**Background**
Workshops that print sportswear, flags and soft signs still cut much of their cloth by hand. Printed cloth stretches and creeps, so a stored cutting path misses the print. They need a roll-fed laser cutting machine that finds the print by camera and cuts along it. It is sold from a catalogue to small and mid-sized workshops, and about 150 are built a year.

**Goals**
- Take printed cloth from the roll, 1,600 mm wide and up to 4 mm thick, in fields at least 1,250 mm long. Up to 15 kg of cloth lies on the bed.
- Cut within 1 mm of the printed edge.
- Cut at 500 mm/s, reached within 50 mm. Engrave across the cloth at 1,500 mm/s.
- Be ready to cut the next field within 20 s of finishing the last.
- Collect small scraps and draw off the smoke.
- Let one technician replace the laser source on site.

**Constraints**
- Floor space 2.9 x 2.8 m, under a 3.0 m ceiling. The machine enters by a door 3.0 m wide and 2.2 m high.
- At most 1,100 kg, rolled into place by hand on a level floor.
- 220 V single phase, 2.2 kW for the machine itself.
- The customer's extraction has two 150 mm flexible ducts, the chiller 9 mm hoses, and the air pump a 6 mm hose at 1 bar.
- The room is full of lint. People work at both ends, and each end needs an emergency stop.
- Opening any cover over the laser source or its beam must cut the laser.
- Selling price below 20,000 euros.

The maker is a general machine builder. It has sheet-metal, welding, machining, coating and assembly shops, and the usual suppliers of castings, mouldings, profiles, electronics and motion parts.

The designer's answer:

**What the cloth asks for**

Reaching 500 mm/s within 50 mm takes 0.5² / (2 x 0.05) = 2.5 m/s². Cloth from a roll wanders, so I give the head 1,800 mm of travel across and 1,400 mm along, with 10 mm more at each end before the buffers.

Cutting forces are nil. The loads are inertia, the drag of the cloth bed, and the weight of whatever holds the camera.

**Choosing the layout**

| Question | Chosen | Rejected, and why |
|---|---|---|
| Steering the beam | Crossbeam with a moving head | Scanning mirrors at ±20° need 800 / tan 20° = 2.2 m above the cloth. With the bed at 830 mm that passes the 3.0 m ceiling. |
| Moving the cloth | Endless wire mesh | A gripper bar pulls only the web; the cut pieces stay behind or fold. |
| Finding the print | One camera overhead | A camera on the head with a 200 mm view needs 8 x 7 = 56 pictures. At half a second each that is 28 s, past the 20 s allowed. |
| Laser source | Sealed 150 W glass tube, fixed at the rear | A metal radio-frequency tube would take too much of a 20,000 euro price. A glass tube on the beam drags water and high voltage through the chain. |
| Driving the beam | One servo and a cross shaft | Two servos need a second drive, and can skew the beam if one stops. |

**How high the camera must be**

The camera stands 21 mm behind the middle of the field, so its picture must be at least 1,443 mm deep. With a 15 mm lens on a sensor about 15 mm high, the frame is about as deep as the lens is high. The lens sits about 1,700 mm above the mesh, and 24 megapixels give roughly 0.4 mm per pixel. For each picture the crossbeam parks at the rear, where the head still hides up to 20 mm of the field's rear edge.

This height calls for an arch, 2,650 mm to its top. It unbolts from the side housings, leaving a body under 1.2 m high for the door. A black hood shades the camera, and four lamps light the bed.

**The crossbeam and its drives**

The beam is a 40 x 48 mm aluminium box on two 15 mm ball guides 2,150 mm apart. With its drive and head it weighs about 18 kg, so 2.5 m/s² needs 45 N.

Each axis has a 400 W servo of 1.27 N m. A 16 to 48 tooth belt stage gives 3.8 N m at a 24-tooth pulley of 19.1 mm pitch radius. That is 199 N, or about 180 N after losses. One motor turn moves the axis 40 mm, so 1,800 mm/s takes 2,700 of the motor's 3,000 rpm.

The Y motor stands at the middle of its shaft. At 180 N each half carries 1.7 N m over 1,135 mm of 15.9 mm shaft and winds up by about 0.08 mm at the belt, nearly alike on both sides. A motor at one end would put all the twist on the far side. Each outer pulley overhangs its bearing by 43 mm. With 540 N of belt load, the shaft sees 23 N m / 393 mm³ = 59 MPa.

Stiffness sets the limit, not force. At 2.5 m/s² the beam's own 4 kg/m and a 1.5 kg head bow it by about 0.3 mm (I = 168,000 mm⁴). At the motor's rated force the bow would pass 1 mm, so the controller caps the crossbeam's acceleration at 2.5 m/s².

**Carrying the light**

Three mirrors lead the beam from the fixed tube: forward along the left housing, across the crossbeam, then down through the lens. The head therefore carries only optics and air. The lens barrel slides 25 mm by hand to suit the cloth. The price is a path from first to last mirror that varies between 0.7 and 3.9 m, so alignment and spot size must be checked in all four corners.

**Pulling the mesh**

The upper run holds about 21 kg of mesh and 15 kg of cloth. Suction of 100 Pa over 2.9 m² adds 290 N. At a friction of 0.3 the drag is about 190 N. One 12 N m gear motor on the 114.3 mm front roller gives 210 N, which leaves little margin, so there is one at each end, 420 N together. At 250 mm/s a 1,250 mm field moves up in 5 s.

The rear roller and a cleaning brush share two take-up plates, which move 10 mm forward and 20 mm back. A silicone feed roller rests on the cloth by its own weight and lifts for threading. Thirteen stainless blades carry the mesh. Below it, slopes lead scraps into a drawer, and smoke leaves by two 150 mm spigots.

**Frame, skins and processes at 150 a year**

The mass limit and hand rolling lead to hollow tube and thin skins. At this volume press tools and moulds don't pay, so the covers are flat blanks with straight folds.

| Pieces | Material | Process and what it asks |
|---|---|---|
| Frame | S235 tube, 63.5 square | Sawn square, welded in a jig |
| Skins, housings, arch, doors | DC01, 1.2 to 1.9 mm | Laser, press brake; open corners |
| Plates, seats, brackets | S235, 3 to 16 mm | Laser, some folded or tapped |
| Mesh rollers | S235 tube | Sawn, welded to discs and turned stubs |
| Crossbeam, rail bodies | 6063-T6 | Extruded; one section throughout, then drilled |
| End plates, carriage, belt arm | 6061-T6 | Laser, tapped, anodised |
| Pulleys, forks, optical mounts | 6061-T6 | Turned or milled |
| Shafts | C45 | Sawn or turned, flats milled |
| Tube saddles | Acetal | Cut from plate, tapped |

Rail pads, sawn from bar, are tapped after the frame is welded, and shims level the guides. Motors, guides, belts, mesh, bearings, tube, optics, camera, castors, filter mats and most electrics are bought.

**Leads and hoses**

One drag chain in the right housing carries the X motor, encoder and home-switch leads and the air hose. A second behind the beam takes only the hose to the head. Drives and supplies stand behind the lower right doors, which have key latches. Camera and lamp leads climb the right column. The switches of the left housing doors are looped in from the left bay door's, over the bed wall.

**Building and servicing it**

1. Weld and coat the frame; fit feet, castors, rollers and mesh.
2. Fit the electrics and rear bay, then the Y shaft with its closed belt already round it.
3. Shim the rails. Lower on the crossbeam, built on a bench, and square it at the slotted belt clamps.
4. Fit the tube and the first mirror and align all three mirrors, then add front covers, housings, arch and doors. Pack the right deck's cable holes and the feed motor leads' grommet in the right inner wall with sealing putty once the last lead lies.

To change the tube, lift off the lid, take off the tube's hoses and leads, undo two saddle caps, draw the tube some 70 mm to the right and raise it out. The couplings slide back to leave a 6 mm gap through which a new reducer belt passes, once the bearing beside it is unbolted.

**Check against the brief**

- Cloth and field: met for size; 1,800 x 1,400 mm, of which the camera sees at least 1,380 mm in length, and the nozzle rises for 4 mm cloth. Taking the cloth from the roll is missed: the roll needs a stand of its own, which must be designed and sold with the machine, and fit the floor space left.
- Within 1 mm of the print: to be tested. Pixels take 0.4 mm and beam bow 0.3 mm.
- Speeds: met by the drives, 600 mm/s cutting and 1,800 engraving. Reaching 500 mm/s in 50 mm uses 45 of 180 N. Whether 150 W cuts 4 mm cloth at 500 mm/s isn't shown: cutting trials must prove it, or a stronger tube is needed.
- Next field in 20 s: 5 s of feed; picture processing to be tested.
- Scraps and smoke: drawer and ducts provided; airflow to be tested. What the brush takes off falls behind the slopes and misses the drawer, so a tray must be added under it.
- Tube change by one technician: to be tested; the tube weighs 4.8 kg.
- Space: met by the machine alone, about 2,560 x 2,535 x 2,650 mm over latches and lift bar, with the take-up fully back. Set lengthwise along the 2.9 m side, it leaves the roll stand 2,900 - 2,535 = 365 mm. Each side keeps 120 mm, less than a 150 mm duct's width, so the ducts' bends must still be drawn.
- Door: met with the arch off, 2,560 of 3,000 mm wide and under 1.2 of 2.2 m high.
- Mass: met by a tally of the parts, about 950 of 1,100 kg without the guards, but it must be weighed. Even on a level floor a door sill can lift one corner, and the stiff frame then rests on two diagonal castors, with up to 1,100 / 2 = 550 kg on each. That is over twice what 250 kg castors carry, so the four are rated for 600 kg. They have 100 mm wheels and are bolted to 16 mm seats welded under the side cabinets, next to the feet. The push to roll it by hand must be measured.
- Supply: not shown. The tube's 28 kV x 30 mA = 840 W, two 400 W servos and 240 W at 24 V make 1,880 W before losses and the feed motors' holding current. The input must be summed from data sheets, and the drives capped if it passes 2.2 kW, which at 220 V is 10 A on a 16 A inlet.
- Hoses: met, with spigots for 150 mm duct, 9 mm barbs and a 6 mm union.
- Lint: to be tested. The guide blocks have wipers. Lint on the supplies can catch fire, so filter mats lie behind the vent slots in the doors, stuck on by their edges and changed when they clog, and flame-retardant putty closes the cable holes in the right deck and the feed motor leads' grommet in the right inner wall. The take-up plates are 152 mm wide at the brush: one only as wide as its bearing would leave up to 35 mm open beside the brush motor. The slots in the tube bay's back have no mat yet, and need one to keep lint off the high-voltage anode and the first mirror. The cabinets' heat must be measured in that state.
- Emergency stops: met for place, on the console and at the rear.
- Covers cut the laser: met unless a contactor welds shut. The stops and the covers have only one each, so a second, monitored one must be added in series, and both circuits worked out to ISO 13849-1. The lid and both bay doors have switches, and so do the two left housing doors in front of them, since the beam runs behind these. All five are in the same laser circuit. The left housing's top has no cable window: no lead needs one there, and through it the left column's doors would open onto the beam too.
- Price: not costed. The glass tube, single Y servo and tool-free sheet metal serve it, but the sum, with guards and roll stand, must be done before release.

Two more weak spots remain. The bed is open, so the laser needs a controlled area and eyewear. With people at both ends that is too little, so safe work there is missed: polycarbonate guards with switched flaps must enclose the bed, and their mass, price and effect on the camera's view be worked out. The model below has neither the guards nor the roll stand, and can't be released without them. The arch stands on one post at the outer edge of each housing, so camera sway must be measured.

design.py (build123d, millimetres) builds the pieces and their assembly, and ends with product, the parts list, where each made piece names the folder of its shop programs. Its other words: bodies: what moves as one, the first standing still; joins: how the copies of a body hold; joints: a tree, each at 0 in the pose drawn; stops: copies that meet at the end of a range; couples: gears, screws, belts and cables; cables: drawn only; order: each copy with the way it comes from, and how far; show: about six seconds of the product at work; yearly: how many are made in a year; spec: the ratings, loads, sizes and flows of such a product; drives: what moves each axis; tools: tool points with their payload. Part 1 of 5:

FILE: design.py
"""Vision CO2 laser cutter: conveyor bed, one crossbeam with one head, camera arch."""

import functools
import itertools
import math

from build123d import *


# Stock
THIN_T, DOOR_T, SKIN, ARCH_T, BRACKET_T, PLATE_T, THICK_T, NOSE_T, SLAB_T, FOOT_T = 0.91, 1.21, 1.52, 1.9, 3.04, 4.76, 6.35, 7.94, 9.53, 15.88
TUBE, TUBE_WALL, NUT_WALL, TUBE_R = 63.5, 2.1, 3.175, 4.76
LONG_R = 2.5  # inside radius of the folds that run the length or width of the machine
THICK_R, SLAB_R = 10, 15  # and of those in thick plate
CLEAR = {3: 3.4, 4: 4.5, 5: 5.5, 6: 6.6, 8: 9, 10: 11}  # clearance holes
CLINCH_HOLE, STANDOFF_HOLE, RIVET_HOLE, GROMMET_HOLE, CABLE_SLOT = 6.4, {3: 4.2, 5: 7.1}, {5: 7, 8: 11}, 25, (62, 46)
LEAD_IN = 0.5
SIDES = (-1, 1)  # left, right

# Cabinet; y = 0 is its front face
HALF, LENGTH, SILL, DECK, INNER = 1250, 2300, 175, 815, 1025
FRONT_TOP, REAR_TOP = 633, 813
ROW_IN, ROW_OUT = INNER + SKIN + TUBE / 2, 1198  # the two rows of frame tubes in each cabinet
LOW_Z, HIGH_Z = SILL + SKIN + TUBE / 2, DECK - SKIN - TUBE / 2
POST_Y = (SKIN + TUBE / 2, 765, 1710, LENGTH - SKIN - TUBE / 2)
FRONT_MEMBER_Z = FRONT_TOP - SKIN - TUBE / 2
EDGE_Z, EDGE_IN, EDGE_Y = 828, 970, (55, 1905)  # the ledge beside the mesh

# Doors: width, height, half the distance between the latches, length and height of the rows of vent slots
DOORS = {"End door": (485, 535, 145, 370, 25), "Duct door": (875, 535, 277, 660, 25), "Housing door": (820, 275, 250, 0, 0), "Bay door": (310, 275, 0, 0, 0),
         "Lower column door": (650, 322, 178, 460, 35), "Upper column door": (650, 540, 178, 460, 35), "Front panel": (1616, 300, 635, 0, 0)}
LOWER_DOORS, LOWER_DOOR_Z = (("End door", 486), ("Duct door", 1238), ("End door", 1989)), 220
UPPER_DOORS, UPPER_DOOR_Z = (("Housing door", 555), ("Housing door", 1440), ("Bay door", 2090)), 865
COLUMN_DOORS = (("Lower column door", 53), ("Upper column door", 735))
PANEL_Z = 261
DOOR_LAP, DOOR_LIFT, DOOR_FLANGE, DOOR_GAP = 8, 9, 16, 1.2
DOOR_STUD = (9.5, 120)  # earth stud in a side door's flange
LATCH_W, LATCH_H, LATCH_DROP = 26, 41, 37
VENT_W, VENT_PITCH, VENT_ROWS = 4, 10, {25: (65, 103), 35: (55, 110)}
MATS, MAT_T, MAT_LAP = {"End door": "End mat", "Duct door": "Duct mat", "Lower column door": "Column mat", "Upper column door": "Column mat"}, 5, 8  # filters behind the slots
DUCT_Y, DUCT_Z, DUCT_W, SPIGOT_D, SPIGOT_L, SPIGOT_SEAM = 1320, 629, 186, 149, 150, 0.5  # the spigot takes 150 mm flexible duct
SWITCH_WINDOW = (45, 218, 683, 773)
SWITCH_STUDS = ((90, 673), (190, 673))
BREAKER_AT, USB_AT = (118, 728), (58, 734)

# Corner covers and vented motor boxes
COVER_Z, COVER_Y, COVER_X, COVER_LIP = 260, -180, 1110, 790
COVER_SCREW_Z, COVER_SCREW_X, COVER_SCREW_Y = (320, 640), 1238, -166
BOX_X, BOX_Z, BOX_TOP, BOX_KNEE, BOX_Y, BOX_FACE_X, BOX_FACE_TOP = 853, 374, 550, -120, -165, 885, 518
BOX_SCREW_X, BOX_SCREW_Z = 864, (395, 440, 485, 530)

# Yellow housings
OUTER, TOP, NOSE_Y, KNEE_Z, LIP_Z = 1275, 1185, -95, 975, 1150
CREST_Y = NOSE_Y + TOP - KNEE_Z  # the nose slopes at 45 degrees
SEAM_Y = CREST_Y + 10
HOUSING_SCREW_X, HOUSING_SCREW_Y, HOUSING_FLANGE_X = 1212, (400, 1450, 1800), 1195
LIP_HOLES, NOSE_HOLE = ((1724, 1168), (1841, 1168)), (105, 962)  # the nose's hole counts outward from its middle
HOUSING_EARTH_Z = 1050
HOUSING_POST, HOUSING_POST_Y, POST_BOLT_OFF = (38.1, 50.8), 997.5, 40
POST_BOLT_Y = tuple(HOUSING_POST_Y + s * POST_BOLT_OFF for s in SIDES)
HOUSING_BOLTS = [(HOUSING_SCREW_X, y) for y in HOUSING_SCREW_Y + POST_BOLT_Y]
CONSOLE = Plane(((INNER + OUTER) / 2, NOSE_Y, KNEE_Z), x_dir=(1, 0, 0), z_dir=(0, -1, 1))
DISPLAY, DISPLAY_UP, METER, METER_UP, BUTTON_UP, CONSOLE_PITCH = (150, 107), 216, (66, 30), 97, 32, 106

# Arch
HEIGHT, ARCH_Y, ARCH_DEPTH, SOFFIT = 2650, 1040, 740, 2515
COLUMN_H, COLUMN_FOOT, COLUMN_NECK, COLUMN_KNEES = SOFFIT - TOP, 245, 143, (430, 685)
ARCH_R, ARCH_RETURN = 12, 32
FOOT_BOLTS = [(x, y) for x in (40, 190) for y in (-300, 0, 300)]
NECK_BOLTS = [(x, y) for x in (35, 108) for y in (-300, 300)]
ARCH_WINDOW, ARCH_WINDOW_X = (70, 440), 112  # cable way through every plate of the arch; the left housing's top closes it
PORT, PORT_AT = (59, 59), (105, 110)
BRIDGE_H, LINER_H, LINER_W = HEIGHT - SOFFIT, 115, 660
RIB_X = (-INNER + 3, -265, 265, INNER - 3)
LAMP_AT, LAMP_L = [(x, y) for x in (-640, 640) for y in (-200, 200)], 600
LINER_GROMMETS = [(x, y * 0.8) for x, y in LAMP_AT] + [(110, 0)]
CAMERA_SCREWS, CAMERA_Z = ((-25, 68), (25, 68)), 78

# Feet
PAD, PAD_H, PAD_X, PAD_Y, FOOT_PLATE = 210, 46, 1125, 133, 155
PLATE_OFF, FOOT_OFF, FOOT_BOLT_OFF, BOSS_H = 20, 44, 50, 40
CASTOR_AT, CASTOR_SEAT, CASTOR_PLATE, CASTOR_PLATE_T = ((ROW_IN + ROW_OUT) / 2, 330), (140, 150), (140, 110), 8  # the seat bears on both rows of tubes
CASTOR_HOLES = [(u, v) for u in (-52.5, 52.5) for v in (-40, 40)]
PAD_BOLTS = [(s * FOOT_BOLT_OFF + PLATE_OFF, s * FOOT_BOLT_OFF - PLATE_OFF) for s in SIDES]
FOOT_PLATE_Z = SILL - PAD_H - FOOT_T

# Conveyor
ROLLER_D, ROLLER_WALL, ROLLER_Z, FRONT_ROLLER_Y, REAR_ROLLER_Y = 114.3, 3.175, 770, -105, 2140
FRONT_ROLLER_HALF, REAR_ROLLER_HALF, JOURNAL, GUIDE_DISC_D = 1015, 977.5, 25, 125
MESH_HALF, MESH_T = 965, 3
MESH_Z, LOWER_RUN_Z = (ROLLER_Z + s * (ROLLER_D / 2 + MESH_T) for s in (1, -1))  # the outside of the two runs
CORE_D, CORE_HALF, SLEEVE_HALF, NIP_D, BRUSH_D = 44.45, 957, 950, 60, 80  # feed roller and brush
NIP_Z, BRUSH_Z = MESH_Z + NIP_D / 2, LOWER_RUN_Z - BRUSH_D / 2
FLANGE_UNITS, INSERT_START, INSERT_MIDDLE = {JOURNAL: (76, 8, 71, 30.5), 15.875: (63.5, 6, 56, 25.5)}, 3.5, 9.5  # SBLF205 and SBLF202-10: bolt pitch, bolt, body, width
TAKE_UP_FACE = INNER - SLAB_T
TAKE_UP_BOLT_Y, TAKE_UP_BOLT_Z, TAKE_UP_ROD_X, TAKE_UP_END, TAKE_UP_TRAVEL = (2000, 2060), 722, 988, 2214, (-10, 20)
TAKE_UP_SLOTS, TAKE_UP_SLOT = [(y + sum(TAKE_UP_TRAVEL) / 2, TAKE_UP_BOLT_Z) for y in TAKE_UP_BOLT_Y], (TAKE_UP_TRAVEL[1] - TAKE_UP_TRAVEL[0] + CLEAR[8], CLEAR[8])
BRUSH_MOTOR_HOLES = [(u, v) for u in (-18, 18) for v in (-30, 30)]
BRUSH_WINDOW = (120, 90)  # in the right inner wall, round the brush motor
BEARER_Y, BEARER_Z, COMB_FLANGE, BLADE_H, BLADE_T = (660, 1040, 1420), (755, 805), 35, 45, SKIN
BLADE_X, BLADE_Y = [150 * k for k in range(-6, 7)], (-30, 2065)
BLADE_Z = MESH_Z - MESH_T - BLADE_H

# The feed roller's swing frame. Places (y, z) on its arms count from the pivot
PIVOT, FEED_LIFT, SHOULDER_D, SHOULDER_L, ARM_FLOAT = (2225, 880), 18, 10, 12, 2
SWING_X = TAKE_UP_FACE - ARM_FLOAT - NOSE_T
NIP_AT, LOCK_AT, LIFT_BAR_AT, TAIL_H = (REAR_ROLLER_Y - PIVOT[0], NIP_Z - PIVOT[1]), (38, 3), (95, 8), 12
LIFT_BAR, LIFT_BAR_SCREWS, LIFT_STOP_AT = (12.7, 31.75), ((0, -9), (0, 9)), (43, -TAIL_H - 6.5)
LOCK_PIN, LOCK_STROKE = 6, 8

# Suction box and scrap drawer
HOPPER_Y, HOPPER_MOUTH, OUTLET_W, OUTLET_LIP = 1040, 1526, 600, 25
RETURN_Y = tuple(HOPPER_Y + s * HOPPER_MOUTH / 2 for s in SIDES)  # a return roller and a baffle close each end of the box
RETURN_D, RETURN_HALF, RETURN_AXLE, RETURN_FLATS, RETURN_NOTCH = 50, 1012, 12, 10, 5.3
RETURN_Z = LOWER_RUN_Z - RETURN_D / 2
HOPPER_TOP, BAFFLE_Z = LOWER_RUN_Z - RETURN_D - 5, (LOWER_RUN_Z + MESH_T + 3, MESH_Z - MESH_T - 2)
DRAWER_W, DRAWER_H, DRAWER_Y, DRAWER_Z, DRAWER_PLAY, HANDLE_PITCH = 1500, 70, (45, 1350), 276, 4, 120
RUNNER_Y, RUNNER_IN, RUNNER_MOUTH, RUNNER_TOP = (4, 1416), 730, 60, DRAWER_Z + DRAWER_H + 3 + SKIN
SIDE_SLOPE_TOP = 548

# Belts and pulleys, HTD 5M by 15 wide
PITCH, BELT_W, BELT_T, PITCH_LINE, GROOVE_W, GROOVE_DEPTH = 5, 15, 1.7, 0.572, 3.2, 2.16
MOTOR_TEETH, DRIVE_TEETH, FEED_TEETH, BIG_TEETH = 16, 24, 40, 48
PULLEY_FACE, PULLEY_MIDDLE, PULLEY_FLANGE, PULLEY_L, HUB_D, GRUB_Z, FLAT = 17.5, 9, 1.5, 31, 30, 25, 0.8
BELT_RATIO = 360 / (DRIVE_TEETH * PITCH)  # degrees a millimetre
SHAFT_D, SERVO_SHAFT = 15.875, 14
MOTOR_R, DRIVE_R, FEED_R, BIG_R = (teeth * PITCH / math.tau - PITCH_LINE for teeth in (MOTOR_TEETH, DRIVE_TEETH, FEED_TEETH, BIG_TEETH))
REDUCER_CENTRES, MOTOR_HEIGHT, MOTOR_FACE = 91.45, 98.5, 24.75  # a 350-5M belt; the servo's axis above its foot and its face from the belt's middle
SERVO_FLANGE, SERVO_PILOT, SERVO_PCD, SERVO_L = 60, 50, 70, 125
BRACKET_W, BRACKET_SCREWS = 64, ((-18, -24), (18, -24))
AXLE_H, FORK_W, FORK_GAP, FORK_H, FORK_FOOT, FORK_SCREWS, IDLER_W = 30.2, 36, 24, 38, 12, ((-46, -9), (-46, 9)), 20
TENSION_BAR, TENSION_X, TENSION_SCREWS = 12.7, -68, ((0, -11.5), (0, 11.5))
MOTOR_OFF = math.sqrt(REDUCER_CENTRES**2 - (MOTOR_HEIGHT - AXLE_H) ** 2)
CLAMP_L, CLAMP_W, CLAMP_H, CLAMP_SLOT = 100, 34, 8, (10.763, 4.763)
CLAMP_SCREWS = [(u, v) for u in (-30, -10, 10, 30) for v in (-12.5, 12.5)]
FEED_MOTOR_Y, FEED_CENTRES, FEED_BELT_X, FEED_HOLES, FEED_PILOT, FEED_HUB_D = -75, 312.5, 1074, 69.6, 73, 38  # an 825-5M belt; NEMA 34 face
KEY, KEY_L, KEY_Z, KEYSEAT, KEYWAY = 4.763, 25, 15.5, 5.19, (4.78, 10.06)  # ASME B17.1 key 3/16 in a 5/8 shaft: the seat's floor from the axis; the hub's keyway
FEED_MOTOR_Z = ROLLER_Z - math.sqrt(FEED_CENTRES**2 - (FEED_MOTOR_Y - FRONT_ROLLER_Y) ** 2)

# Tube bay
WALL_Y, BAY_TOP, BAY_HALF, STEP_Y, RISER = 1910, 1180, 1215, 2088, 38.1
LOW_FLOOR = DECK + RISER + BRACKET_T
RISER_X, RISER_Y, RISER_BOLT_Y, LEG_Y = 1050, (1915, 2080), (1935, 2060), 2270
LEDGE_SCREW_X, LEDGE_SCREW_Z, WALL_HOLES = (-745, -265, 265, 745), 1164, [(112, 992), (700, 1100)]
BEAM_SLOT = (40, 148, 1021)  # width, height, middle
LID_DEPTH, LID_INSET, LID_PLAY, LEDGE_W, SWITCH_GAP = 28, 11, 3, 28, 3
LEDGE_Z, LID_SWITCH_Z = BAY_TOP - LID_DEPTH, BAY_TOP - DOOR_T - SWITCH_GAP
PULL, PULL_AT, BAY_EARTH, LID_EARTH, REAR_STOP = (90, 36), ((-400, 0), (400, 0)), (1000, 1000), (-100, 17), (0, 1000)
DOOR_SWITCH_Y, BUTTON_HOLE = 2130, 22.3  # IEC 60947 22 mm button hole
HOUSING_SWITCH_Z, HOUSING_SWITCH_OFF = 1060, 50  # the left housing doors' switches, on both sides of its post
HOUSING_SWITCH_Y = (HOUSING_POST_Y - HOUSING_SWITCH_OFF, HOUSING_POST_Y + HOUSING_SWITCH_OFF)
LID_SWITCH_X, WATER_PORTS, FLOW_SWITCH_AT = 940, ((850, 1090), (900, 1105)), (560, 2262)
FLOW_SWITCH_EARS = ((0, -22), (0, 22))

# Y axis
SHAFT_Y, PILLOW_PITCH, PILLOW_X, COUPLING_X, COUPLING_L, SHAFT_GAP = 1985, 95, (95, 1092), 190, 50, 6  # UCP202-10 pillow blocks
SHAFT_Z = LOW_FLOOR + SLAB_T + AXLE_H
Y_BELT_X, Y_IDLER_Y, STAND, STAND_Y = 1135, 200, (50.8, 76.2), 162
SHAFT_END = Y_BELT_X + PULLEY_L - 8
GUIDE, GUIDE_PITCH, GUIDE_BORE, BLOCK_H, BLOCK_W, BLOCK_L, BLOCK_HOLES, BLOCK_TAP = 15, 60, 9.7, 28, 34, 61.4, 26, 5  # HGH15CA
PLATE_Z = SHAFT_Z + DRIVE_R + BELT_T
GANTRY_Z = PLATE_Z + SLAB_T
RAIL_X, RAIL_Y, RAIL_L, RAIL_W, RAIL_FOOT, RAIL_FOOT_T, PAD_T = 1075, 1057, 1680, 40, 76.2, 6, 9.525
RAIL_H = PLATE_Z - BLOCK_H - DECK - PAD_T
RAIL_BOLT_X, SHIM_Y, SHIM_W = 29, (-760, -380, 0, 380, 760), 40
RAIL_BOLTS = [(s * RAIL_BOLT_X, y) for s in SIDES for y in SHIM_Y]
RAIL_END_SCREWS = ((-10, RAIL_H - 4), (10, RAIL_H - 4))
Y_HOME_Y, BUFFER_L, BUFFER_D = 1875, 15, 20
SWITCH_SIZE, SWITCH_L, SWITCH_HOLES = 18, 40, ((-5.5, -35), (5.5, -35))

# Crossbeam; its own y counts from the beam's front face
BEAM_Y, BEAM_W, BEAM_H, BEAM_ENDS = 1237, 40, 48, (-1205, 1140)
END_PLATE_Y, END_PLATE_X, Y_BLOCKS = (-130, 100), (1045, 1222), (-25, 65)
BEAM_SCREWS = [(x, y) for x in (1060, 1108) for y in (12.5, 27.5)]
X_GUIDE_L, X_BELT_Y, X_IDLER_X, REDUCER_X, REDUCER_Y, REDUCER_BELT_Y = 1920, 58.5, -1135, 1185, (4.5, 46), -19.25
REDUCER_W, REDUCER_H, REDUCER_BOLTS, RETAINER_SCREWS = 60, 54, (44, 26), 25
REDUCER_SEAT, REDUCER_DEPTH, REDUCER_CLEAR, REDUCER_BEARING = 40, 37.5, 34, 12  # two 6203 bearings
X_HOME_X, TRAY_X, TRAY_SCREWS = 949, (-60, 1000), [(x, 27) for x in (-20, 310, 640, 970)]
X_AXIS_Z = GANTRY_Z + AXLE_H
ARM_Z = X_AXIS_Z + DRIVE_R + BELT_T
X_CHAIN, X_CHAIN_Y, X_CHAIN_LOOP, X_CHAIN_H = (23, 15, 20), 89.5, 580, ARM_Z - GANTRY_Z - 0.4  # a link's width, height and pitch
Y_CHAIN, Y_CHAIN_X, Y_CHAIN_END, Y_CHAIN_LOOP, Y_CHAIN_H = (38, 25, 35), 1171, -110, 480, PLATE_Z - SLAB_T - DECK - 0.4
CHAIN_SCREWS, CHAIN_LAP, Y_CHAIN_SCREW_OFF, CHAIN_BRACKET_SCREWS = (8, 24), 15, 10, ((-10, 0), (10, 0))
X_TRAVEL, OVERRUN = 1800, 10
Y_RANGE = (RAIL_Y - RAIL_L / 2 + BUFFER_L - BEAM_Y - END_PLATE_Y[0], RAIL_Y + RAIL_L / 2 - BUFFER_L - BEAM_Y - END_PLATE_Y[1])  # 1400 and the overruns
Y_CHAIN_FIXED = BEAM_Y + Y_CHAIN_END + sum(Y_RANGE) / 2
Y_CHAIN_SCREWS = [(Y_CHAIN_X + Y_CHAIN_SCREW_OFF, Y_CHAIN_FIXED + u) for u in CHAIN_SCREWS]

# Head and optics
HEAD_X, CARRIAGE_W, CARRIAGE_Z, CARRIAGE_HOLES, ARM_W, ARM_SCREW_X = 166, 92, (914, 997), (36, 923), 72, 30
LASER_Z, LASER_X, LASER_Y = 995, -1172, 2195  # the beam's height, its run along the left rail and the tube's axis
HEAD_SIDES, HEAD_DEPTH, HEAD_Z, HEAD_SCREWS = (-25, 19.45), 38.1, (-69, 12), ((-19.5, -45), (-19.5, -22))
LENS_Y = -BLOCK_H - THICK_T - HEAD_DEPTH / 2
BARREL_D, BARREL_TOP, CUP_D, CUP_Z, LENS_Z, TIP_Z, THUMB_Z, AIR_Z = 24, -49, 32, (-135, -90), -102.5, -159, -61, -117
FOCUS_RANGE, AIR_HOSE = (-5, 20), 6
MIRROR_D, MIRROR_T, HOLDER, HOLDER_LIP, HOLDER_BACK, MIRROR_BASE = 25, 3, 38, 1.2, 7, 6.2
ADJUSTERS = ((14.5, 14.5), (-14.5, 14.5), (14.5, -14.5))
STAND_W, STAND_WINDOW, STAND_SCREWS = 54, (44, 18), ((-12, -32), (12, -32))
X_RANGE = (-X_TRAVEL / 2 - OVERRUN - HEAD_X, X_TRAVEL / 2 + OVERRUN - HEAD_X)
X_STOP = X_TRAVEL / 2 + OVERRUN + CARRIAGE_W / 2 + BUFFER_L
X_STOP_SCREWS = (24, 40)
LASER_D, LASER_ENDS, SADDLE_X, SADDLE_W, SADDLE_STUD, CAP_SCREW, BAND_T = 80, (-1090, 760), (-700, 370), 19.05, 72, 52, 2
SADDLE_Z, SADDLE_BASE, SADDLE_SCREWS = 941, (60, 164), [(u, v) for u in (-21, 21) for v in (-50, 50)]

# Electrics on the right cabinet's inner wall. Units: width, height, depth and the middles (y, z) of their copies
PANEL_X, PANEL_T, BOARD_LIFT = INNER + 12, THICK_T, 16
MOUNTING_PLATES = {"Power plate": (255, 715, 260, 730), "Control plate": (815, 1660, 260, 520)}
UNITS = {"Stepper driver": (48, 151, 97, ((310, 395), (395, 395))), "Stepper supply": (115, 215, 50, ((520, 428),)), "Mains filter": (60, 110, 45, ((650, 375),)),
         "Servo drive": (50, 160, 135, ((960, 410), (1050, 410))), "Controller": (190, 130, 35, ((1230, 400),))}
DIN_UNITS = {"Terminal block": (60, 50, 48, (340,)), "Contactor": (45, 80, 85, (450, 505)), "Logic supply": (63, 125, 113, (580,))}
DIN_Z, DIN_Y, DIN_SCREW_Y = 650, (280, 690), (292, 678)
HV_SUPPLY, HV_AT, EAR = (290, 190, 95), (1985, 415), 7
BOARD, BOARD_AT, BOARD_HOLES, BOARD_T = (200, 80), (1500, 400), [(u, v) for u in (-95, 95) for v in (-35, 35)] + [(-33, -23), (33, -23)], 1.6
BOARD_POLES = {"supply": 2, "lamps": 2, "brush": 2, "stop": 2, "rear stop": 2, "coil": 3, "laser": 2, "lid": 2, "left door": 2, "right door": 2, "laser coil": 3, "meter": 2, "flow": 2, "permit": 2, "controller": 7}
BOARD_PORTS = {name: end - 1.75 * poles - 88.75 for (name, poles), end in zip(BOARD_POLES.items(), itertools.accumulate(3.5 * poles + 3 for poles in BOARD_POLES.values()))}  # terminals along its lower edge
EARTH_AT, TOOTHED_T, FEED_GROMMET, MOTOR_GROMMET_X = (170, 300), {4: 1.5, 6: 2}, (110, 460), 908
REAR_PORT_X, INLET_Z, AIR_INLET_Z = 1146, 330, 420
DECK_SLOTS, HOME_GROMMET = {"console": (1128, 94, 0), "chain": (1141, 860, 90), "bay": (1128, 2204, 0)}, (1130, 1770)  # x, y, turn
TRUNK_L, TRUNK_Z = 2000, 245

PLANES = {"X": Plane.YZ, "Y": Plane.XZ, "Z": Plane.XY}
X, Y, Z = Vector(1, 0, 0), Vector(0, 1, 0), Vector(0, 0, 1)
WAYS = {"X": X, "Y": Y, "Z": Z}
CUT = Mode.SUBTRACT


# ---------------------------------------------------------------- features
# Each works on the open BuildPart. A sketch across X is drawn in (y, z), across Y in (x, z), across Z in (x, y).

def across(axis, at):
    return PLANES[axis].offset(-at if axis == "Y" else at)


def pull(sketch, axis, start, end, mode=Mode.ADD):
    extrude(sketch.sketch, amount=end - start, dir=WAYS[axis], mode=mode)


def block(xs, ys, zs, mode=Mode.ADD):
    with Locations((sum(xs) / 2, sum(ys) / 2, sum(zs) / 2)):
        Box(abs(xs[1] - xs[0]), abs(ys[1] - ys[0]), abs(zs[1] - zs[0]), mode=mode)


def prism(axis, outline, start, end, mode=Mode.ADD, radius=0):
    with BuildSketch(across(axis, start)) as sketch:
        Polygon(*outline, align=None)
        if radius:
            fillet(sketch.vertices(), radius)
    pull(sketch, axis, start, end, mode)


def rounds(axis, centres, d, start, end, mode=Mode.ADD):
    with BuildSketch(across(axis, start)) as sketch:
        with Locations(*centres):
            Circle(d / 2)
    pull(sketch, axis, start, end, mode)


def holes(axis, centres, d, start, end):
    rounds(axis, centres, d, start, end, CUT)


def pads(axis, centres, size, start, end, radius=0, mode=Mode.ADD):
    with BuildSketch(across(axis, start)) as sketch:
        with Locations(*centres):
            if radius >= min(size) / 2:
                SlotOverall(max(size), min(size), rotation=90 * (size[1] > size[0]))
            elif radius:
                RectangleRounded(*size, radius)
            else:
                Rectangle(*size)
    pull(sketch, axis, start, end, mode)


def windows(axis, centres, size, start, end, radius=0):
    pads(axis, centres, size, start, end, radius, CUT)


def slots(axis, centres, size, start, end):
    windows(axis, centres, size, start, end, min(size) / 2)


def bent(axis, line, t, start, end, radius=None):
    """Sheet t thick, folded along the line with that inside radius; the metal lies to the line's left."""
    radius = radius or t
    points = [Vector(*p) for p in line]
    ways = [(b - a).normalized() for a, b in zip(points, points[1:])]
    lefts = [Vector(-w.Y, w.X) for w in [ways[0], *ways, ways[-1]]]
    other = [p + (a + b) * (t / (1 + a.dot(b))) for p, a, b in zip(points, lefts, lefts[1:])]
    with BuildSketch(across(axis, start)) as sketch:
        Polygon(*[(p.X, p.Y) for p in points + other[::-1]], align=None)
        for k in range(1, len(points) - 1):
            outer, inner = (points[k], other[k]) if ways[k - 1].cross(ways[k]).Z > 0 else (other[k], points[k])
            fillet(sketch.vertices().sort_by_distance(outer)[0], radius + t)
            fillet(sketch.vertices().sort_by_distance(inner)[0], radius)
    pull(sketch, axis, start, end)


def pan(width, length, height, t, radius=None):
    """A tray that stands on z = 0, with four flanges and open corners."""
    back = (radius or t) + t
    for axis, a, b in (("Y", width / 2, length / 2), ("X", length / 2, width / 2)):
        bent(axis, [(-a, height), (-a, 0), (a, 0), (a, height)], t, back - b, b - back, radius)


def turned(profile, mode=Mode.ADD):
    """Revolves (radius, z) corners about Z."""
    with BuildSketch(Plane.XZ) as sketch:
        Polygon(*profile, align=None)
    revolve(sketch.sketch, Axis.Z, mode=mode)


def ring(outside, inside, start, end):
    turned([(inside / 2, start), (outside / 2, start), (outside / 2, end), (inside / 2, end)])


def bored(d, mouth, floor):
    """A seat along Z with a lead-in."""
    turned([(0, mouth), (d / 2 + LEAD_IN, mouth), (d / 2, mouth + math.copysign(LEAD_IN, floor - mouth)), (d / 2, floor), (0, floor)], CUT)


def hexagon(flats, start, end, mode=Mode.ADD):
    with BuildSketch(across("Z", start)) as sketch:
        RegularPolygon(flats / 2, 6, major_radius=False)
    pull(sketch, "Z", start, end, mode)


def box_tube(axis, length, size=(TUBE, TUBE), wall=TUBE_WALL, radius=TUBE_R):
    pads(axis, [(0, 0)], size, -length / 2, length / 2, radius)
    windows(axis, [(0, 0)], (size[0] - 2 * wall, size[1] - 2 * wall), -length / 2, length / 2, radius - wall)


def handed(side):
    """Turns a right-hand piece into the left-hand one."""
    if side < 0:
        mirror(about=Plane.YZ, mode=Mode.REPLACE)


def grid(centre, pitch, count):
    return [(centre[0] + pitch[0] * (i - (count[0] - 1) / 2), centre[1] + pitch[1] * (j - (count[1] - 1) / 2)) for i in range(count[0]) for j in range(count[1])]


def square(pitch, centre=(0, 0)):
    return grid(centre, (pitch, pitch), (2, 2))


def shifted(points, du, dv):
    return [(u + du, v + dv) for u, v in points]


def guide_holes(length):
    return [u for u, _ in grid((0, 0), (GUIDE_PITCH, 0), (round(length / GUIDE_PITCH), 1))]


def door_opening(axis, name, middle, bottom, start, end):
    width, height = DOORS[name][:2]
    windows(axis, [(middle, bottom + height / 2)], (width + 2 * DOOR_GAP, height - 2 * DOOR_LAP), start, end)


def plate_corners(name):
    y0, y1, z0, z1 = MOUNTING_PLATES[name]
    return [(y, z) for y in (y0 + 15, y1 - 15) for z in (z0 + 15, z1 - 15)]


def ear_holes(width, height):
    return [(-width / 2 - EAR, -height / 2 + 15), (width / 2 + EAR, height / 2 - 15)]


def unit_screws(names):
    return [p for name in names for at in UNITS[name][3] for p in shifted(ear_holes(*UNITS[name][:2]), *at)]


HV_HOLES = grid((0, 0), (HV_SUPPLY[0] + 2 * EAR, HV_SUPPLY[1] - 30), (2, 2))
WALL_STANDOFFS = plate_corners("Power plate") + plate_corners("Control plate") + shifted(HV_HOLES, *HV_AT)
POWER_UNITS, CONTROL_UNITS = ("Stepper driver", "Stepper supply", "Mains filter"), ("Servo drive", "Controller")


def mirror_place(x, y, z, facing):
    """The frame of a mirror: its origin on the reflecting face, z into the glass."""
    back = -Vector(facing).normalized()
    return Plane((x, y, z), x_dir=Z.cross(back), z_dir=back).location


def stand_screws(x, y, facing):
    place = mirror_place(x, y, 0, facing)
    return [tuple((place * Pos(u, 0, w)).position)[:2] for u, w in STAND_SCREWS]


def lifted(at):
    """Where a place on a swing arm comes to when the feed roller is up, from the rear roller's axis."""
    swung = Vector(at).rotate(Axis.Z, -FEED_LIFT)
    return PIVOT[0] + swung.X - REAR_ROLLER_Y, PIVOT[1] + swung.Y - ROLLER_Z


FIRST_MIRROR, SECOND_MIRROR = (LASER_X, LASER_Y, (1, -1, 0)), (LASER_X, LENS_Y, (1, 1, 0))
BAY_NUTS = [at for x in SADDLE_X for at in shifted(SADDLE_SCREWS, x, LASER_Y)] + stand_screws(*FIRST_MIRROR) + shifted(FLOW_SWITCH_EARS, *FLOW_SWITCH_AT)
IDLER_SCREWS = [*FORK_SCREWS, *shifted(TENSION_SCREWS, TENSION_X, 0)]
HEAD_MIRROR = Plane((0, 0, 0), x_dir=(1, 0, -1), z_dir=(1, 0, 1))


# ---------------------------------------------------------------- welded frame

def make_bottom_member():
    with BuildPart() as p:
        box_tube("Y", LENGTH - 2 * SKIN)
    return p.part


def deck_member(side):
    with BuildPart() as p:
        box_tube("Y", LENGTH - 2 * SKIN, wall=NUT_WALL)
        holes("Z", shifted(HOUSING_BOLTS, -ROW_OUT, -LENGTH / 2), RIVET_HOLE[8], 0, TUBE / 2)
        if side > 0:
            holes("Z", shifted(Y_CHAIN_SCREWS, -ROW_OUT, -LENGTH / 2), RIVET_HOLE[5], 0, TUBE / 2)
        handed(side)
    return p.part


def make_left_deck_member():
    return deck_member(-1)


def make_right_deck_member():
    return deck_member(1)


def make_rail_member():
    with BuildPart() as p:
        box_tube("Y", LENGTH - 2 * SKIN, wall=NUT_WALL)
    return p.part


def make_post():
    with BuildPart() as p:
        box_tube("Z", HIGH_Z - LOW_Z - TUBE)
    return p.part


def make_tie():
    with BuildPart() as p:
        box_tube("X", ROW_OUT - ROW_IN - TUBE)
    return p.part


def make_cross_member():
    with BuildPart() as p:
        box_tube("X", 2 * ROW_IN - TUBE)
    return p.part


def make_rear_member():
    with BuildPart() as p:
        box_tube("X", 2 * ROW_IN - TUBE)
        holes("Y", [(s * TAKE_UP_ROD_X, 0) for s in SIDES], CLEAR[10], -TUBE / 2, TUBE / 2)
    return p.part


def make_rail_pad():
    with BuildPart() as p:
        pads("Z", [(0, 0)], (RAIL_FOOT, RAIL_L), 0, PAD_T)
        holes("Z", RAIL_BOLTS, 6, 0, PAD_T)
    return p.part


def make_rail_shim():
    """Slides in under a pair of rail bolts to level the guide on the welded pad."""
    # A pack made up to suit, in steps of 0.05; drawn as one sheet
    with BuildPart() as p:
        pads("Z", [(0, 0)], (RAIL_FOOT, SHIM_W), 0, SKIN, 3)
        slots("Z", [(s * RAIL_BOLT_X, SHIM_W / 2) for s in SIDES], (7, SHIM_W + 7), 0, SKIN)
    return p.part


def make_idler_stand():
    with BuildPart() as p:
        pads("Z", [(0, 0)], STAND, DECK - SKIN + AXLE_H - SHAFT_Z, 0)
        holes("Z", [(v, Y_IDLER_Y + u - STAND_Y) for u, v in IDLER_SCREWS], 5, -14, 0)
    return p.part


def make_bay_riser():
    with BuildPart() as p:
        pads("Z", [(0, 0)], (RISER, RISER_Y[1] - RISER_Y[0]), 0, RISER)
        holes("Z", [(0, y - sum(RISER_Y) / 2) for y in RISER_BOLT_Y], 8, 0, RISER)
    return p.part


def make_bay_leg():
    height = GANTRY_Z - BRACKET_T - DECK
    with BuildPart() as p:
        pads("Z", [(0, 0)], (RISER, RISER), 0, height)
        holes("Z", [(0, 0)], 8, height - 20, height)
    return p.part


def make_take_up_seat():
    """An angle under the rail member; the take-up plate is clamped to it from the side cabinet."""
    top, middle = HIGH_Z - TUBE / 2 - TAKE_UP_BOLT_Z, sum(y for y, _ in TAKE_UP_SLOTS) / 2
    with BuildPart() as p:
        bent("Y", [(40, top), (0, top), (0, -16)], PLATE_T, -55, 55, 5)
        slots("X", shifted(TAKE_UP_SLOTS, -middle, -TAKE_UP_BOLT_Z), TAKE_UP_SLOT, 0, PLATE_T)
    return p.part


def make_return_seat():
    """The flats of a return roller's axle lie in its notch."""
    floor = -RETURN_AXLE / 2
    with BuildPart() as p:
        block((-SLAB_T / 2, SLAB_T / 2), (-25, 25), (-RETURN_D / 2 - 3, floor + RETURN_NOTCH))
        block((-SLAB_T, SLAB_T), (-RETURN_FLATS / 2 - 0.2, RETURN_FLATS / 2 + 0.2), (floor, 0), CUT)
    return p.part


def blade_comb(low, high, t, radius):
    """A notched web across the bed, with a flange below and a weld tab at each end."""
    with BuildPart() as p:
        bent("X", [(-COMB_FLANGE, 0), (t / 2, 0), (t / 2, high - low)], t, radius + t - INNER, INNER - radius - t, radius)
        bent("Z", [(INNER, -COMB_FLANGE), (INNER, t / 2), (-INNER, t / 2), (-INNER, -COMB_FLANGE)], t, radius + t, high - low, radius)
        windows("Y", [(x, high - low) for x in BLADE_X], (BLADE_T + 0.8, 2 * (high - BLADE_Z - 5)), -5, 5)
    return p.part


def make_bed_bearer():
    return blade_comb(*BEARER_Z, BRACKET_T, BRACKET_T)


def make_baffle():
    """Carries the blades, and shuts the suction box between the two runs of the mesh."""
    return blade_comb(*BAFFLE_Z, SKIN, LONG_R)


def make_blade():
    """Carries the mesh; its notches drop over the bearers and baffles."""
    with BuildPart() as p:
        block((-BLADE_T / 2, BLADE_T / 2), (0, BLADE_Y[1] - BLADE_Y[0]), (0, BLADE_H))
        windows("X", [(y - BLADE_Y[0], 0) for y in BEARER_Y + RETURN_Y], (BRACKET_T + 6, 10), -5, 5)
    return p.part


def make_cable_tray():
    """The leads are tied down through its slots; the mains lead lies beneath it."""
    half = (ROW_OUT - ROW_IN - TUBE) / 2 - 0.1
    with BuildPart() as p:
        bent("Y", [(half, -20), (half, 0), (-half, 0), (-half, -20)], DOOR_T, -TRUNK_L / 2, TRUNK_L / 2, LONG_R)
        windows("Z", grid((0, 0), (56, 200), (2, 10)), (4, 10), -DOOR_T, 0)
    return p.part


# ---------------------------------------------------------------- cabinet skins, drawn about the machine's origin

def cabinet(side):
    with BuildPart() as p:
        bent("Y", [(INNER + SKIN, SILL), (HALF, SILL), (HALF, DECK), (INNER + SKIN, DECK)], SKIN, SKIN, LENGTH - SKIN, LONG_R)
        for name, y in LOWER_DOORS:
            door_opening("X", name, y, LOWER_DOOR_Z, HALF - 5, HALF)
        holes("Z", HOUSING_BOLTS, RIVET_HOLE[8] + 5, DECK - 5, DECK)
        # the rail pad and the idler stand reach through to the frame
        block((INNER, RAIL_X + RAIL_FOOT / 2 + 0.25), (RAIL_Y - RAIL_L / 2 - 0.5, RAIL_Y + RAIL_L / 2 + 0.5), (DECK - 5, DECK), CUT)
        windows("Z", [(Y_BELT_X, STAND_Y)], (STAND[0] + 1, STAND[1] + 1), DECK - 5, DECK)
        if side > 0:
            block((HALF - 5, HALF), SWITCH_WINDOW[:2], SWITCH_WINDOW[2:], CUT)
            holes("X", SWITCH_STUDS, 4, HALF - 5, HALF)
            windows("Z", [Location((x, y), turn) for x, y, turn in DECK_SLOTS.values()], CABLE_SLOT, DECK - 5, DECK, 10)
            holes("Z", [HOME_GROMMET], GROMMET_HOLE, DECK - 5, DECK)
            holes("Z", Y_CHAIN_SCREWS, RIVET_HOLE[5] + 5, DECK - 5, DECK)
        handed(side)
    return p.part


def make_left_cabinet():
    return cabinet(-1)


def make_right_cabinet():
    return cabinet(1)


def inner_wall(side):
    face, bottom = INNER + SKIN, LOW_Z + TUBE / 2 + 0.5
    with BuildPart() as p:
        block((INNER, face), (SKIN, LENGTH - SKIN), (bottom, DECK))
        bent("Y", [(face, DECK), (face, EDGE_Z), (EDGE_IN, EDGE_Z)], SKIN, *EDGE_Y)
        windows("X", [(POST_Y[0], FRONT_MEMBER_Z)], (TUBE + 1, TUBE + 1), INNER, face)
        windows("X", [(POST_Y[-1], HIGH_Z + 2)], (TUBE + 1, TUBE + 5), INNER, face)
        holes("X", [(DUCT_Y, DUCT_Z)], SPIGOT_D - 2 * DOOR_T, INNER, face)
        slots("X", TAKE_UP_SLOTS, TAKE_UP_SLOT, INNER, face)
        if side > 0:
            holes("X", WALL_STANDOFFS, STANDOFF_HOLE[5], INNER, face)
            holes("X", [EARTH_AT], 6, INNER, face)
            holes("X", [FEED_GROMMET], GROMMET_HOLE, INNER, face)
            windows("X", [(REAR_ROLLER_Y + sum(TAKE_UP_TRAVEL) / 2, BRUSH_Z)], BRUSH_WINDOW, INNER, face, 6)
        handed(side)
    return p.part


def make_left_inner_wall():
    return inner_wall(-1)


def make_right_inner_wall():
    return inner_wall(1)


def make_front_wall():
    with BuildPart() as p:
        block((-HALF, HALF), (0, SKIN), (SILL, DECK))
        block((-INNER, INNER), (0, SKIN), (FRONT_TOP, DECK), CUT)
        door_opening("Y", "Front panel", 0, PANEL_Z, 0, SKIN)
        holes("Y", [(s * x, z) for s in SIDES for x, zs in ((BOX_SCREW_X, BOX_SCREW_Z), (COVER_SCREW_X, COVER_SCREW_Z)) for z in zs], CLEAR[5], 0, SKIN)
        holes("Y", [(s * MOTOR_GROMMET_X, FEED_MOTOR_Z) for s in SIDES], GROMMET_HOLE, 0, SKIN)  # feed motor leads
    return p.part


def make_rear_wall():
    with BuildPart() as p:
        block((-HALF, HALF), (-SKIN, 0), (SILL, DECK))
        block((-INNER, INNER), (-SKIN, 0), (REAR_TOP, DECK), CUT)
        holes("Y", [(s * TAKE_UP_ROD_X, HIGH_Z) for s in SIDES], CLEAR[10], -SKIN, 0)
        windows("Y", [(REAR_PORT_X, INLET_Z)], (30, 50), -SKIN, 0)
        holes("Y", [(REAR_PORT_X, AIR_INLET_Z)], 14.5, -SKIN, 0)
    return p.part


def make_nose_plate():
    """Carries the front roller's bearing and the feed motor; the roller drops into the slot."""
    pitch, bolt = FLANGE_UNITS[JOURNAL][:2]
    with BuildPart() as p:
        prism("X", [(COVER_Y, COVER_Z), (0, COVER_Z), (0, DECK), (NOSE_Y, DECK), (COVER_Y, COVER_LIP)], 0, NOSE_T)
        slots("X", [(FRONT_ROLLER_Y, ROLLER_Z + 40)], (JOURNAL + 3, JOURNAL + 83), 0, NOSE_T)
        holes("X", grid((FRONT_ROLLER_Y, ROLLER_Z), (pitch, 0), (2, 1)), bolt, 0, NOSE_T)
        slots("X", [(FEED_MOTOR_Y, FEED_MOTOR_Z)], (FEED_PILOT + 0.4, FEED_PILOT + 6), 0, NOSE_T)
        slots("X", square(FEED_HOLES, (FEED_MOTOR_Y, FEED_MOTOR_Z)), (CLEAR[6], 12), 0, NOSE_T)
        holes("X", [(COVER_SCREW_Y, z) for z in COVER_SCREW_Z], CLEAR[5], 0, NOSE_T)
    return p.part


def corner_cover(side):
    inside, gables = INNER + NOSE_T, cover_gables()
    with BuildPart() as p:
        bent("Z", [(inside, COVER_Y + 26), (inside, COVER_Y), (COVER_X, COVER_Y), (HALF, NOSE_Y), (HALF, 0), (HALF - 24, 0)], SKIN, COVER_Z, COVER_LIP)
        add(gables)
        holes("X", [(COVER_SCREW_Y, z) for z in COVER_SCREW_Z], CLINCH_HOLE, inside, inside + SKIN)
        holes("Y", [(COVER_SCREW_X, z) for z in COVER_SCREW_Z], CLINCH_HOLE, -SKIN, 0)
        handed(side)
    return p.part


def cover_gables():
    """The cover's slanted and outer walls above its lip, their top edges cut square to the sheet."""
    slant = Plane((COVER_X, COVER_Y, COVER_LIP), x_dir=(HALF - COVER_X, NOSE_Y - COVER_Y, 0), z_dir=(NOSE_Y - COVER_Y, COVER_X - HALF, 0))
    run, high = math.hypot(HALF - COVER_X, NOSE_Y - COVER_Y), DECK - COVER_LIP
    with BuildPart() as p:
        bent("Z", [(COVER_X, COVER_Y), (HALF, NOSE_Y), (HALF, -2 * SKIN)], SKIN, COVER_LIP, DECK)
        with BuildSketch(slant.offset(1)):
            Polygon((-1, 0), (3, 0), (run - 3, high), (-1, high), align=None)
        extrude(amount=-SKIN - 2, mode=CUT)
    return p.part


def make_left_corner_cover():
    return corner_cover(-1)


def make_right_corner_cover():
    return corner_cover(1)


def make_corner_cap():
    """Closes the top of a corner cover; y runs up its slope."""
    slope = math.hypot(NOSE_Y - COVER_Y, DECK - COVER_LIP)
    left = INNER + NOSE_T + 2 * SKIN + 0.2
    with BuildPart() as p:
        prism("Z", [(0, SKIN + 0.1), (COVER_X - left - 0.6, SKIN + 0.1), (HALF - left - 4.5, slope - 1), (0, slope - 1)], -SKIN / 2, SKIN / 2)
    return p.part


def make_corner_floor():
    left = INNER + NOSE_T
    with BuildPart() as p:
        with BuildSketch() as sketch:
            Polygon((0, 0), (0, COVER_Y), (COVER_X - left, COVER_Y), (HALF - left, NOSE_Y), (HALF - left, 0), align=None)
            offset(amount=-SKIN - 0.1)
            fillet(sketch.vertices(), SKIN)
        extrude(amount=SKIN / 2, both=True)
    return p.part


def make_corner_roof():
    with BuildPart() as p:
        pads("Z", [(0, 0)], (HALF - INNER - NOSE_T - 2 * (SKIN + 0.1), -NOSE_Y - 7), -SKIN, 0, 2)
    return p.part


def box_wall(side):
    run, high = math.hypot(BOX_FACE_X - BOX_X, BOX_KNEE - BOX_Y), BOX_TOP - BOX_FACE_TOP
    slant = Plane((BOX_X, BOX_KNEE, BOX_FACE_TOP), x_dir=(BOX_FACE_X - BOX_X, BOX_Y - BOX_KNEE, 0), z_dir=(BOX_Y - BOX_KNEE, BOX_X - BOX_FACE_X, 0))
    with BuildPart() as p:
        bent("Z", [(BOX_X + 21, 0), (BOX_X, 0), (BOX_X, BOX_KNEE), (BOX_FACE_X, BOX_Y), (INNER - 1, BOX_Y)], SKIN, BOX_Z, BOX_TOP)
        block((BOX_FACE_X - 6, INNER), (BOX_Y - 1, BOX_Y + 8), (BOX_FACE_TOP, BOX_TOP), CUT)
        with BuildSketch(slant.offset(1)):
            Polygon((2, high), (run - 12, 5), (run - 12, 0), (run, 0), (run, high), align=None)
        extrude(amount=-SKIN - 2, mode=CUT)
        windows("Y", grid((953, 451), (10.5, 29.5), (11, 4)), (5, 23), BOX_Y - 5, BOX_Y + 5)
        windows("X", grid((-61, 462), (18, 17), (6, 9)), (9, 9), BOX_X - 5, BOX_X + 5)
        holes("Y", [(BOX_SCREW_X, z) for z in BOX_SCREW_Z], CLINCH_HOLE, -SKIN, 0)
        handed(side)
    return p.part


def make_left_box_wall():
    return box_wall(-1)


def make_right_box_wall():
    return box_wall(1)


BOX_PLAN = [(BOX_X + SKIN + 0.1, -2 * SKIN - 0.2), (BOX_X + SKIN + 0.1, BOX_KNEE + 0.7), (BOX_FACE_X + 1, BOX_Y + SKIN + 0.1), (INNER - 1, BOX_Y + SKIN + 0.1), (INNER - 1, -2 * SKIN - 0.2)]


def box_top(side):
    slope = Plane((0, BOX_KNEE, BOX_TOP), x_dir=(1, 0, 0), z_dir=(0, BOX_FACE_TOP - BOX_TOP, BOX_KNEE - BOX_Y))
    run, drop = math.hypot(BOX_KNEE - BOX_Y, BOX_TOP - BOX_FACE_TOP), (BOX_TOP - BOX_FACE_TOP) / (BOX_KNEE - BOX_Y)
    left = BOX_PLAN[0][0]
    with BuildPart() as p:
        bent("X", [(BOX_PLAN[0][1], BOX_TOP), (BOX_KNEE, BOX_TOP), (BOX_Y + SKIN, BOX_FACE_TOP + SKIN * drop)], SKIN, left, INNER - 1)
        block((left - 1, left + 2.4), (BOX_KNEE - 4, BOX_KNEE + 2), (BOX_TOP - 8, BOX_TOP + 1), CUT)  # corner relief
        with BuildSketch(slope.offset(1)):
            Polygon((left - 1, -2), (left + 2.4, -2), (BOX_FACE_X + 3, -run), (left - 1, -run), align=None)
        extrude(amount=-SKIN - 2, mode=CUT)
        handed(side)
    return p.part


def make_left_box_top():
    return box_top(-1)


def make_right_box_top():
    return box_top(1)


def make_box_bottom():
    with BuildPart() as p:
        prism("Z", shifted(BOX_PLAN, -BOX_X, 0), -SKIN / 2, SKIN / 2)
    return p.part


def make_switch_plate():
    y0, y1, z0, z1 = SWITCH_WINDOW
    with BuildPart() as p:
        block((-SKIN, 0), (y0 - 8, y1 + 8), (z0 - 19, z1 + 6))
        holes("X", SWITCH_STUDS, CLEAR[4], -SKIN, 0)
        windows("X", [BREAKER_AT], (33, 40), -SKIN, 0)
        windows("X", [USB_AT], (12, 28), -SKIN, 0)
    return p.part


# ---------------------------------------------------------------- suction

HOPPER_LIP, HOPPER_KNEE = HOPPER_MOUTH / 2 - RETURN_D / 2, RUNNER_TOP + OUTLET_LIP


def make_hopper_slope():
    """From the outlet over the drawer up to a lip under the return roller."""
    line = [(-OUTLET_W / 2, RUNNER_TOP), (-OUTLET_W / 2, HOPPER_KNEE), (-HOPPER_LIP, HOPPER_TOP), (-HOPPER_LIP - RETURN_D, HOPPER_TOP), (-HOPPER_LIP - RETURN_D, HOPPER_TOP - 20)]
    with BuildPart() as p:
        bent("X", line, DOOR_T, -INNER, INNER, 2 * LONG_R)
    return p.part


def make_side_slope():
    """Leads the scraps from the inner wall into the drawer; x runs up its slope."""
    length = math.hypot(INNER - RUNNER_IN, SIDE_SLOPE_TOP - RUNNER_TOP)
    top = OUTLET_W / 2 + (HOPPER_LIP - OUTLET_W / 2) * (SIDE_SLOPE_TOP - HOPPER_KNEE) / (HOPPER_TOP - HOPPER_KNEE)
    edge = [(0, OUTLET_W / 2), (length * OUTLET_LIP / (SIDE_SLOPE_TOP - RUNNER_TOP), OUTLET_W / 2), (length, top)]
    with BuildPart() as p:
        prism("Z", [(x, -y) for x, y in edge] + edge[::-1], 0, DOOR_T)
    return p.part


def make_runner():
    """Stands on the cross members and carries the drawer to the sill; its lip keeps the drawer from tipping."""
    web, lip, half = DRAWER_W / 2 + DRAWER_PLAY, RUNNER_TOP - SKIN, (RUNNER_Y[1] - RUNNER_Y[0]) / 2
    with BuildPart() as p:
        bent("Y", [(RUNNER_IN, lip), (web, lip), (web, DRAWER_Z), (RUNNER_IN - 5, DRAWER_Z), (RUNNER_IN - 5, LOW_Z + TUBE / 2)], SKIN, -half, half, LONG_R)
        for s in SIDES:  # open above, so that the drawer is laid in
            block((RUNNER_IN, web + SKIN), (s * half, s * (half - RUNNER_MOUTH)), (DRAWER_Z + DRAWER_H / 2, RUNNER_TOP), CUT)
    return p.part

def make_drawer():
    """A tray under the outlet, and a frame from there to the handle. The flap between them stops against the hopper."""
    length, half = DRAWER_Y[1] - DRAWER_Y[0], RUNNER_IN - 2
    stop = HOPPER_Y - OUTLET_W / 2 - DOOR_T - sum(DRAWER_Y) / 2
    with BuildPart() as p:
        pan(DRAWER_W, length, DRAWER_H, THIN_T)
        block((-half, half), (60 - length / 2, stop + 4), (0, THIN_T), CUT)
        bent("X", [(stop - THIN_T, DRAWER_H + 20), (stop - THIN_T, 0), (stop + 10, 0)], THIN_T, 3 - half, half - 3)
        holes("Y", grid((0, DRAWER_H / 2), (HANDLE_PITCH, 0), (2, 1)), CLEAR[5], -length / 2, THIN_T - length / 2)
    return p.part


def make_spigot():
    with BuildPart() as p:
        ring(SPIGOT_D, SPIGOT_D - 2 * DOOR_T, 0, SPIGOT_L)
        block((-SPIGOT_SEAM / 2, SPIGOT_SEAM / 2), (0, SPIGOT_D), (0, SPIGOT_L), CUT)  # welded seam
    return p.part


def make_duct_sleeve():
    """Lines the U opening, and keeps fingers and smoke from the electrics."""
    high, depth = HIGH_Z - TUBE / 2 - DUCT_Z, HALF - INNER - 3 * SKIN
    with BuildPart() as p:
        pads("X", [(0, high)], (DUCT_W + 2 * DOOR_T, 2 * high + DUCT_W + 2 * DOOR_T), 0, depth, DUCT_W)
        slots("X", [(0, high)], (DUCT_W, 2 * high + DUCT_W), 0, depth)
        block((0, depth), (-DUCT_W, DUCT_W), (high, 4 * high), CUT)
    return p.part


# ---------------------------------------------------------------- doors

def door(name, notch=None):
    """A lift-off door, seen from -y: the hooks of its side flanges drop over the sill, and latches hold its top."""
    width, height, latch, vent_l, vent_h = DOORS[name]
    half, top = width / 2, height - DOOR_LAP - DOOR_LIFT - 1
    with BuildPart() as p:
        bent("Z", [(-half, DOOR_FLANGE), (-half, -DOOR_T), (half, -DOOR_T), (half, DOOR_FLANGE)], DOOR_T, DOOR_LAP, top)
        block((2 * DOOR_T - half, half - 2 * DOOR_T), (-DOOR_T, 0), (0, height))
        for s in SIDES:
            block((s * half, s * (half - DOOR_T)), (SKIN + 0.8, DOOR_FLANGE), (1, DOOR_LAP))
        windows("Y", [(x, height - LATCH_DROP) for x in {-latch, latch}], (LATCH_W, LATCH_H), -DOOR_T, 0)
        if vent_l:
            windows("Y", [at for z in VENT_ROWS[vent_h] for at in grid((0, z), (VENT_PITCH, 0), (vent_l // VENT_PITCH + 1, 1))], (VENT_W, vent_h), -5, 5)
        if name in dict(LOWER_DOORS + UPPER_DOORS):
            holes("X", [DOOR_STUD], 4, half - DOOR_T, half)
        if notch is not None:
            slots("Y", [(notch, height)], (DUCT_W, 2 * (LOWER_DOOR_Z + height - DUCT_Z) + DUCT_W), -DOOR_T, 0)
    return p.part


def make_end_door():
    return door("End door")


def make_left_duct_door():
    return door("Duct door", LOWER_DOORS[1][1] - DUCT_Y)


def make_right_duct_door():
    return door("Duct door", DUCT_Y - LOWER_DOORS[1][1])


def make_housing_door():
    return door("Housing door")


def make_bay_door():
    return door("Bay door")


def make_lower_column_door():
    return door("Lower column door")


def make_upper_column_door():
    return door("Upper column door")


def make_front_panel():
    return door("Front panel")


def filter_mat(name):
    """Lies behind a door's vent slots, stuck on by its edge."""
    length, high = DOORS[name][3:]
    low, top = VENT_ROWS[high]
    with BuildPart() as p:
        pads("Y", [(0, (low + top) / 2)], (length + VENT_W + 2 * MAT_LAP, top - low + high + 2 * MAT_LAP), 0, MAT_T)
    return p.part


def make_end_mat():
    return filter_mat("End door")


def make_duct_mat():
    return filter_mat("Duct door")


def make_column_mat():
    return filter_mat("Lower column door")


def latch_body():
    """Snaps into the door; its bolt catches behind the frame."""
    edge = LATCH_DROP - DOOR_LAP
    pads("Y", [(0, 0)], (LATCH_W + 4, LATCH_H + 4), -DOOR_T - 1.6, -DOOR_T, 2)
    pads("Y", [(0, 0)], (LATCH_W - 0.2, LATCH_H - 0.2), -DOOR_T, 9)
    pads("Y", [(0, 0)], (LATCH_W + 1, 16), 0.1, 3)
    block((-8, 8), (SKIN + 0.1, 6), (LATCH_H / 2 - 1, edge + 4))


def make_latch():
    with BuildPart() as p:
        latch_body()
        windows("Y", [(0, -5)], (LATCH_W - 8, 20), -DOOR_T - 1.6, 6, 2)  # finger pull
    return p.part


def make_key_latch():
    """On the doors over the mains and the laser tube: its bolt moves only with the key in."""
    with BuildPart() as p:
        latch_body()
        windows("Y", [(0, -9)], (LATCH_W - 8, 12), -DOOR_T - 1.6, 6, 2)  # finger pull
        windows("Y", [(0, 9)], (2, 9), -DOOR_T - 1.6, 7)  # keyhole
    return p.part


# ---------------------------------------------------------------- yellow housings, drawn about the machine's origin

NOSE_INSET, SHOULDER_R = SKIN + 0.15, LONG_R + SKIN
NOSE_INSIDE = [(NOSE_Y + NOSE_INSET, KNEE_Z - NOSE_INSET * math.tan(math.pi / 8)), (CREST_Y + NOSE_INSET * math.sqrt(2) - SHOULDER_R, TOP - SHOULDER_R), (SEAM_Y, TOP - SHOULDER_R)]


def housing(side):
    front = NOSE_INSIDE[0][0]
    with BuildPart() as p:
        bent("Y", [(HOUSING_FLANGE_X, DECK), (OUTER, DECK), (OUTER, TOP), (INNER, TOP), (INNER, LIP_Z)], SKIN, SEAM_Y, LENGTH - SKIN, LONG_R)
        bent("Y", [(HOUSING_FLANGE_X, DECK), (OUTER, DECK), (OUTER, DECK + 20)], SKIN, front, SEAM_Y, LONG_R)
        prism("X", [(SEAM_Y, DECK + 20), (front, DECK + 20), *NOSE_INSIDE], OUTER - SKIN, OUTER)
        for name, y in UPPER_DOORS:
            door_opening("X", name, y, UPPER_DOOR_Z, OUTER - SKIN, OUTER)
        holes("Z", HOUSING_BOLTS, CLEAR[8], DECK, DECK + SKIN)
        holes("Z", shifted(FOOT_BOLTS, INNER, ARCH_Y), CLEAR[8], TOP - SKIN, TOP)
        if side > 0:  # on the left, the column's doors would open onto the beam
            windows("Z", [(INNER + ARCH_WINDOW_X, ARCH_Y)], ARCH_WINDOW, TOP - SKIN, TOP, 15)
        holes("X", LIP_HOLES, 6.6, INNER, INNER + SKIN)
        handed(side)
    return p.part


def make_left_housing():
    return housing(-1)


def make_right_housing():
    return housing(1)


def nose_sheet(side):
    half, middle = (OUTER - INNER) / 2, CONSOLE.origin.X
    bent("X", [(SEAM_Y, TOP), (CREST_Y, TOP), (NOSE_Y, KNEE_Z), (NOSE_Y, DECK)], SKIN, middle - half, middle + half)
    holes("Y", [(middle + side * NOSE_HOLE[0], NOSE_HOLE[1])], 4, NOSE_Y, NOSE_Y + SKIN)


def make_nose():
    with BuildPart() as p:
        nose_sheet(-1)
    return p.part
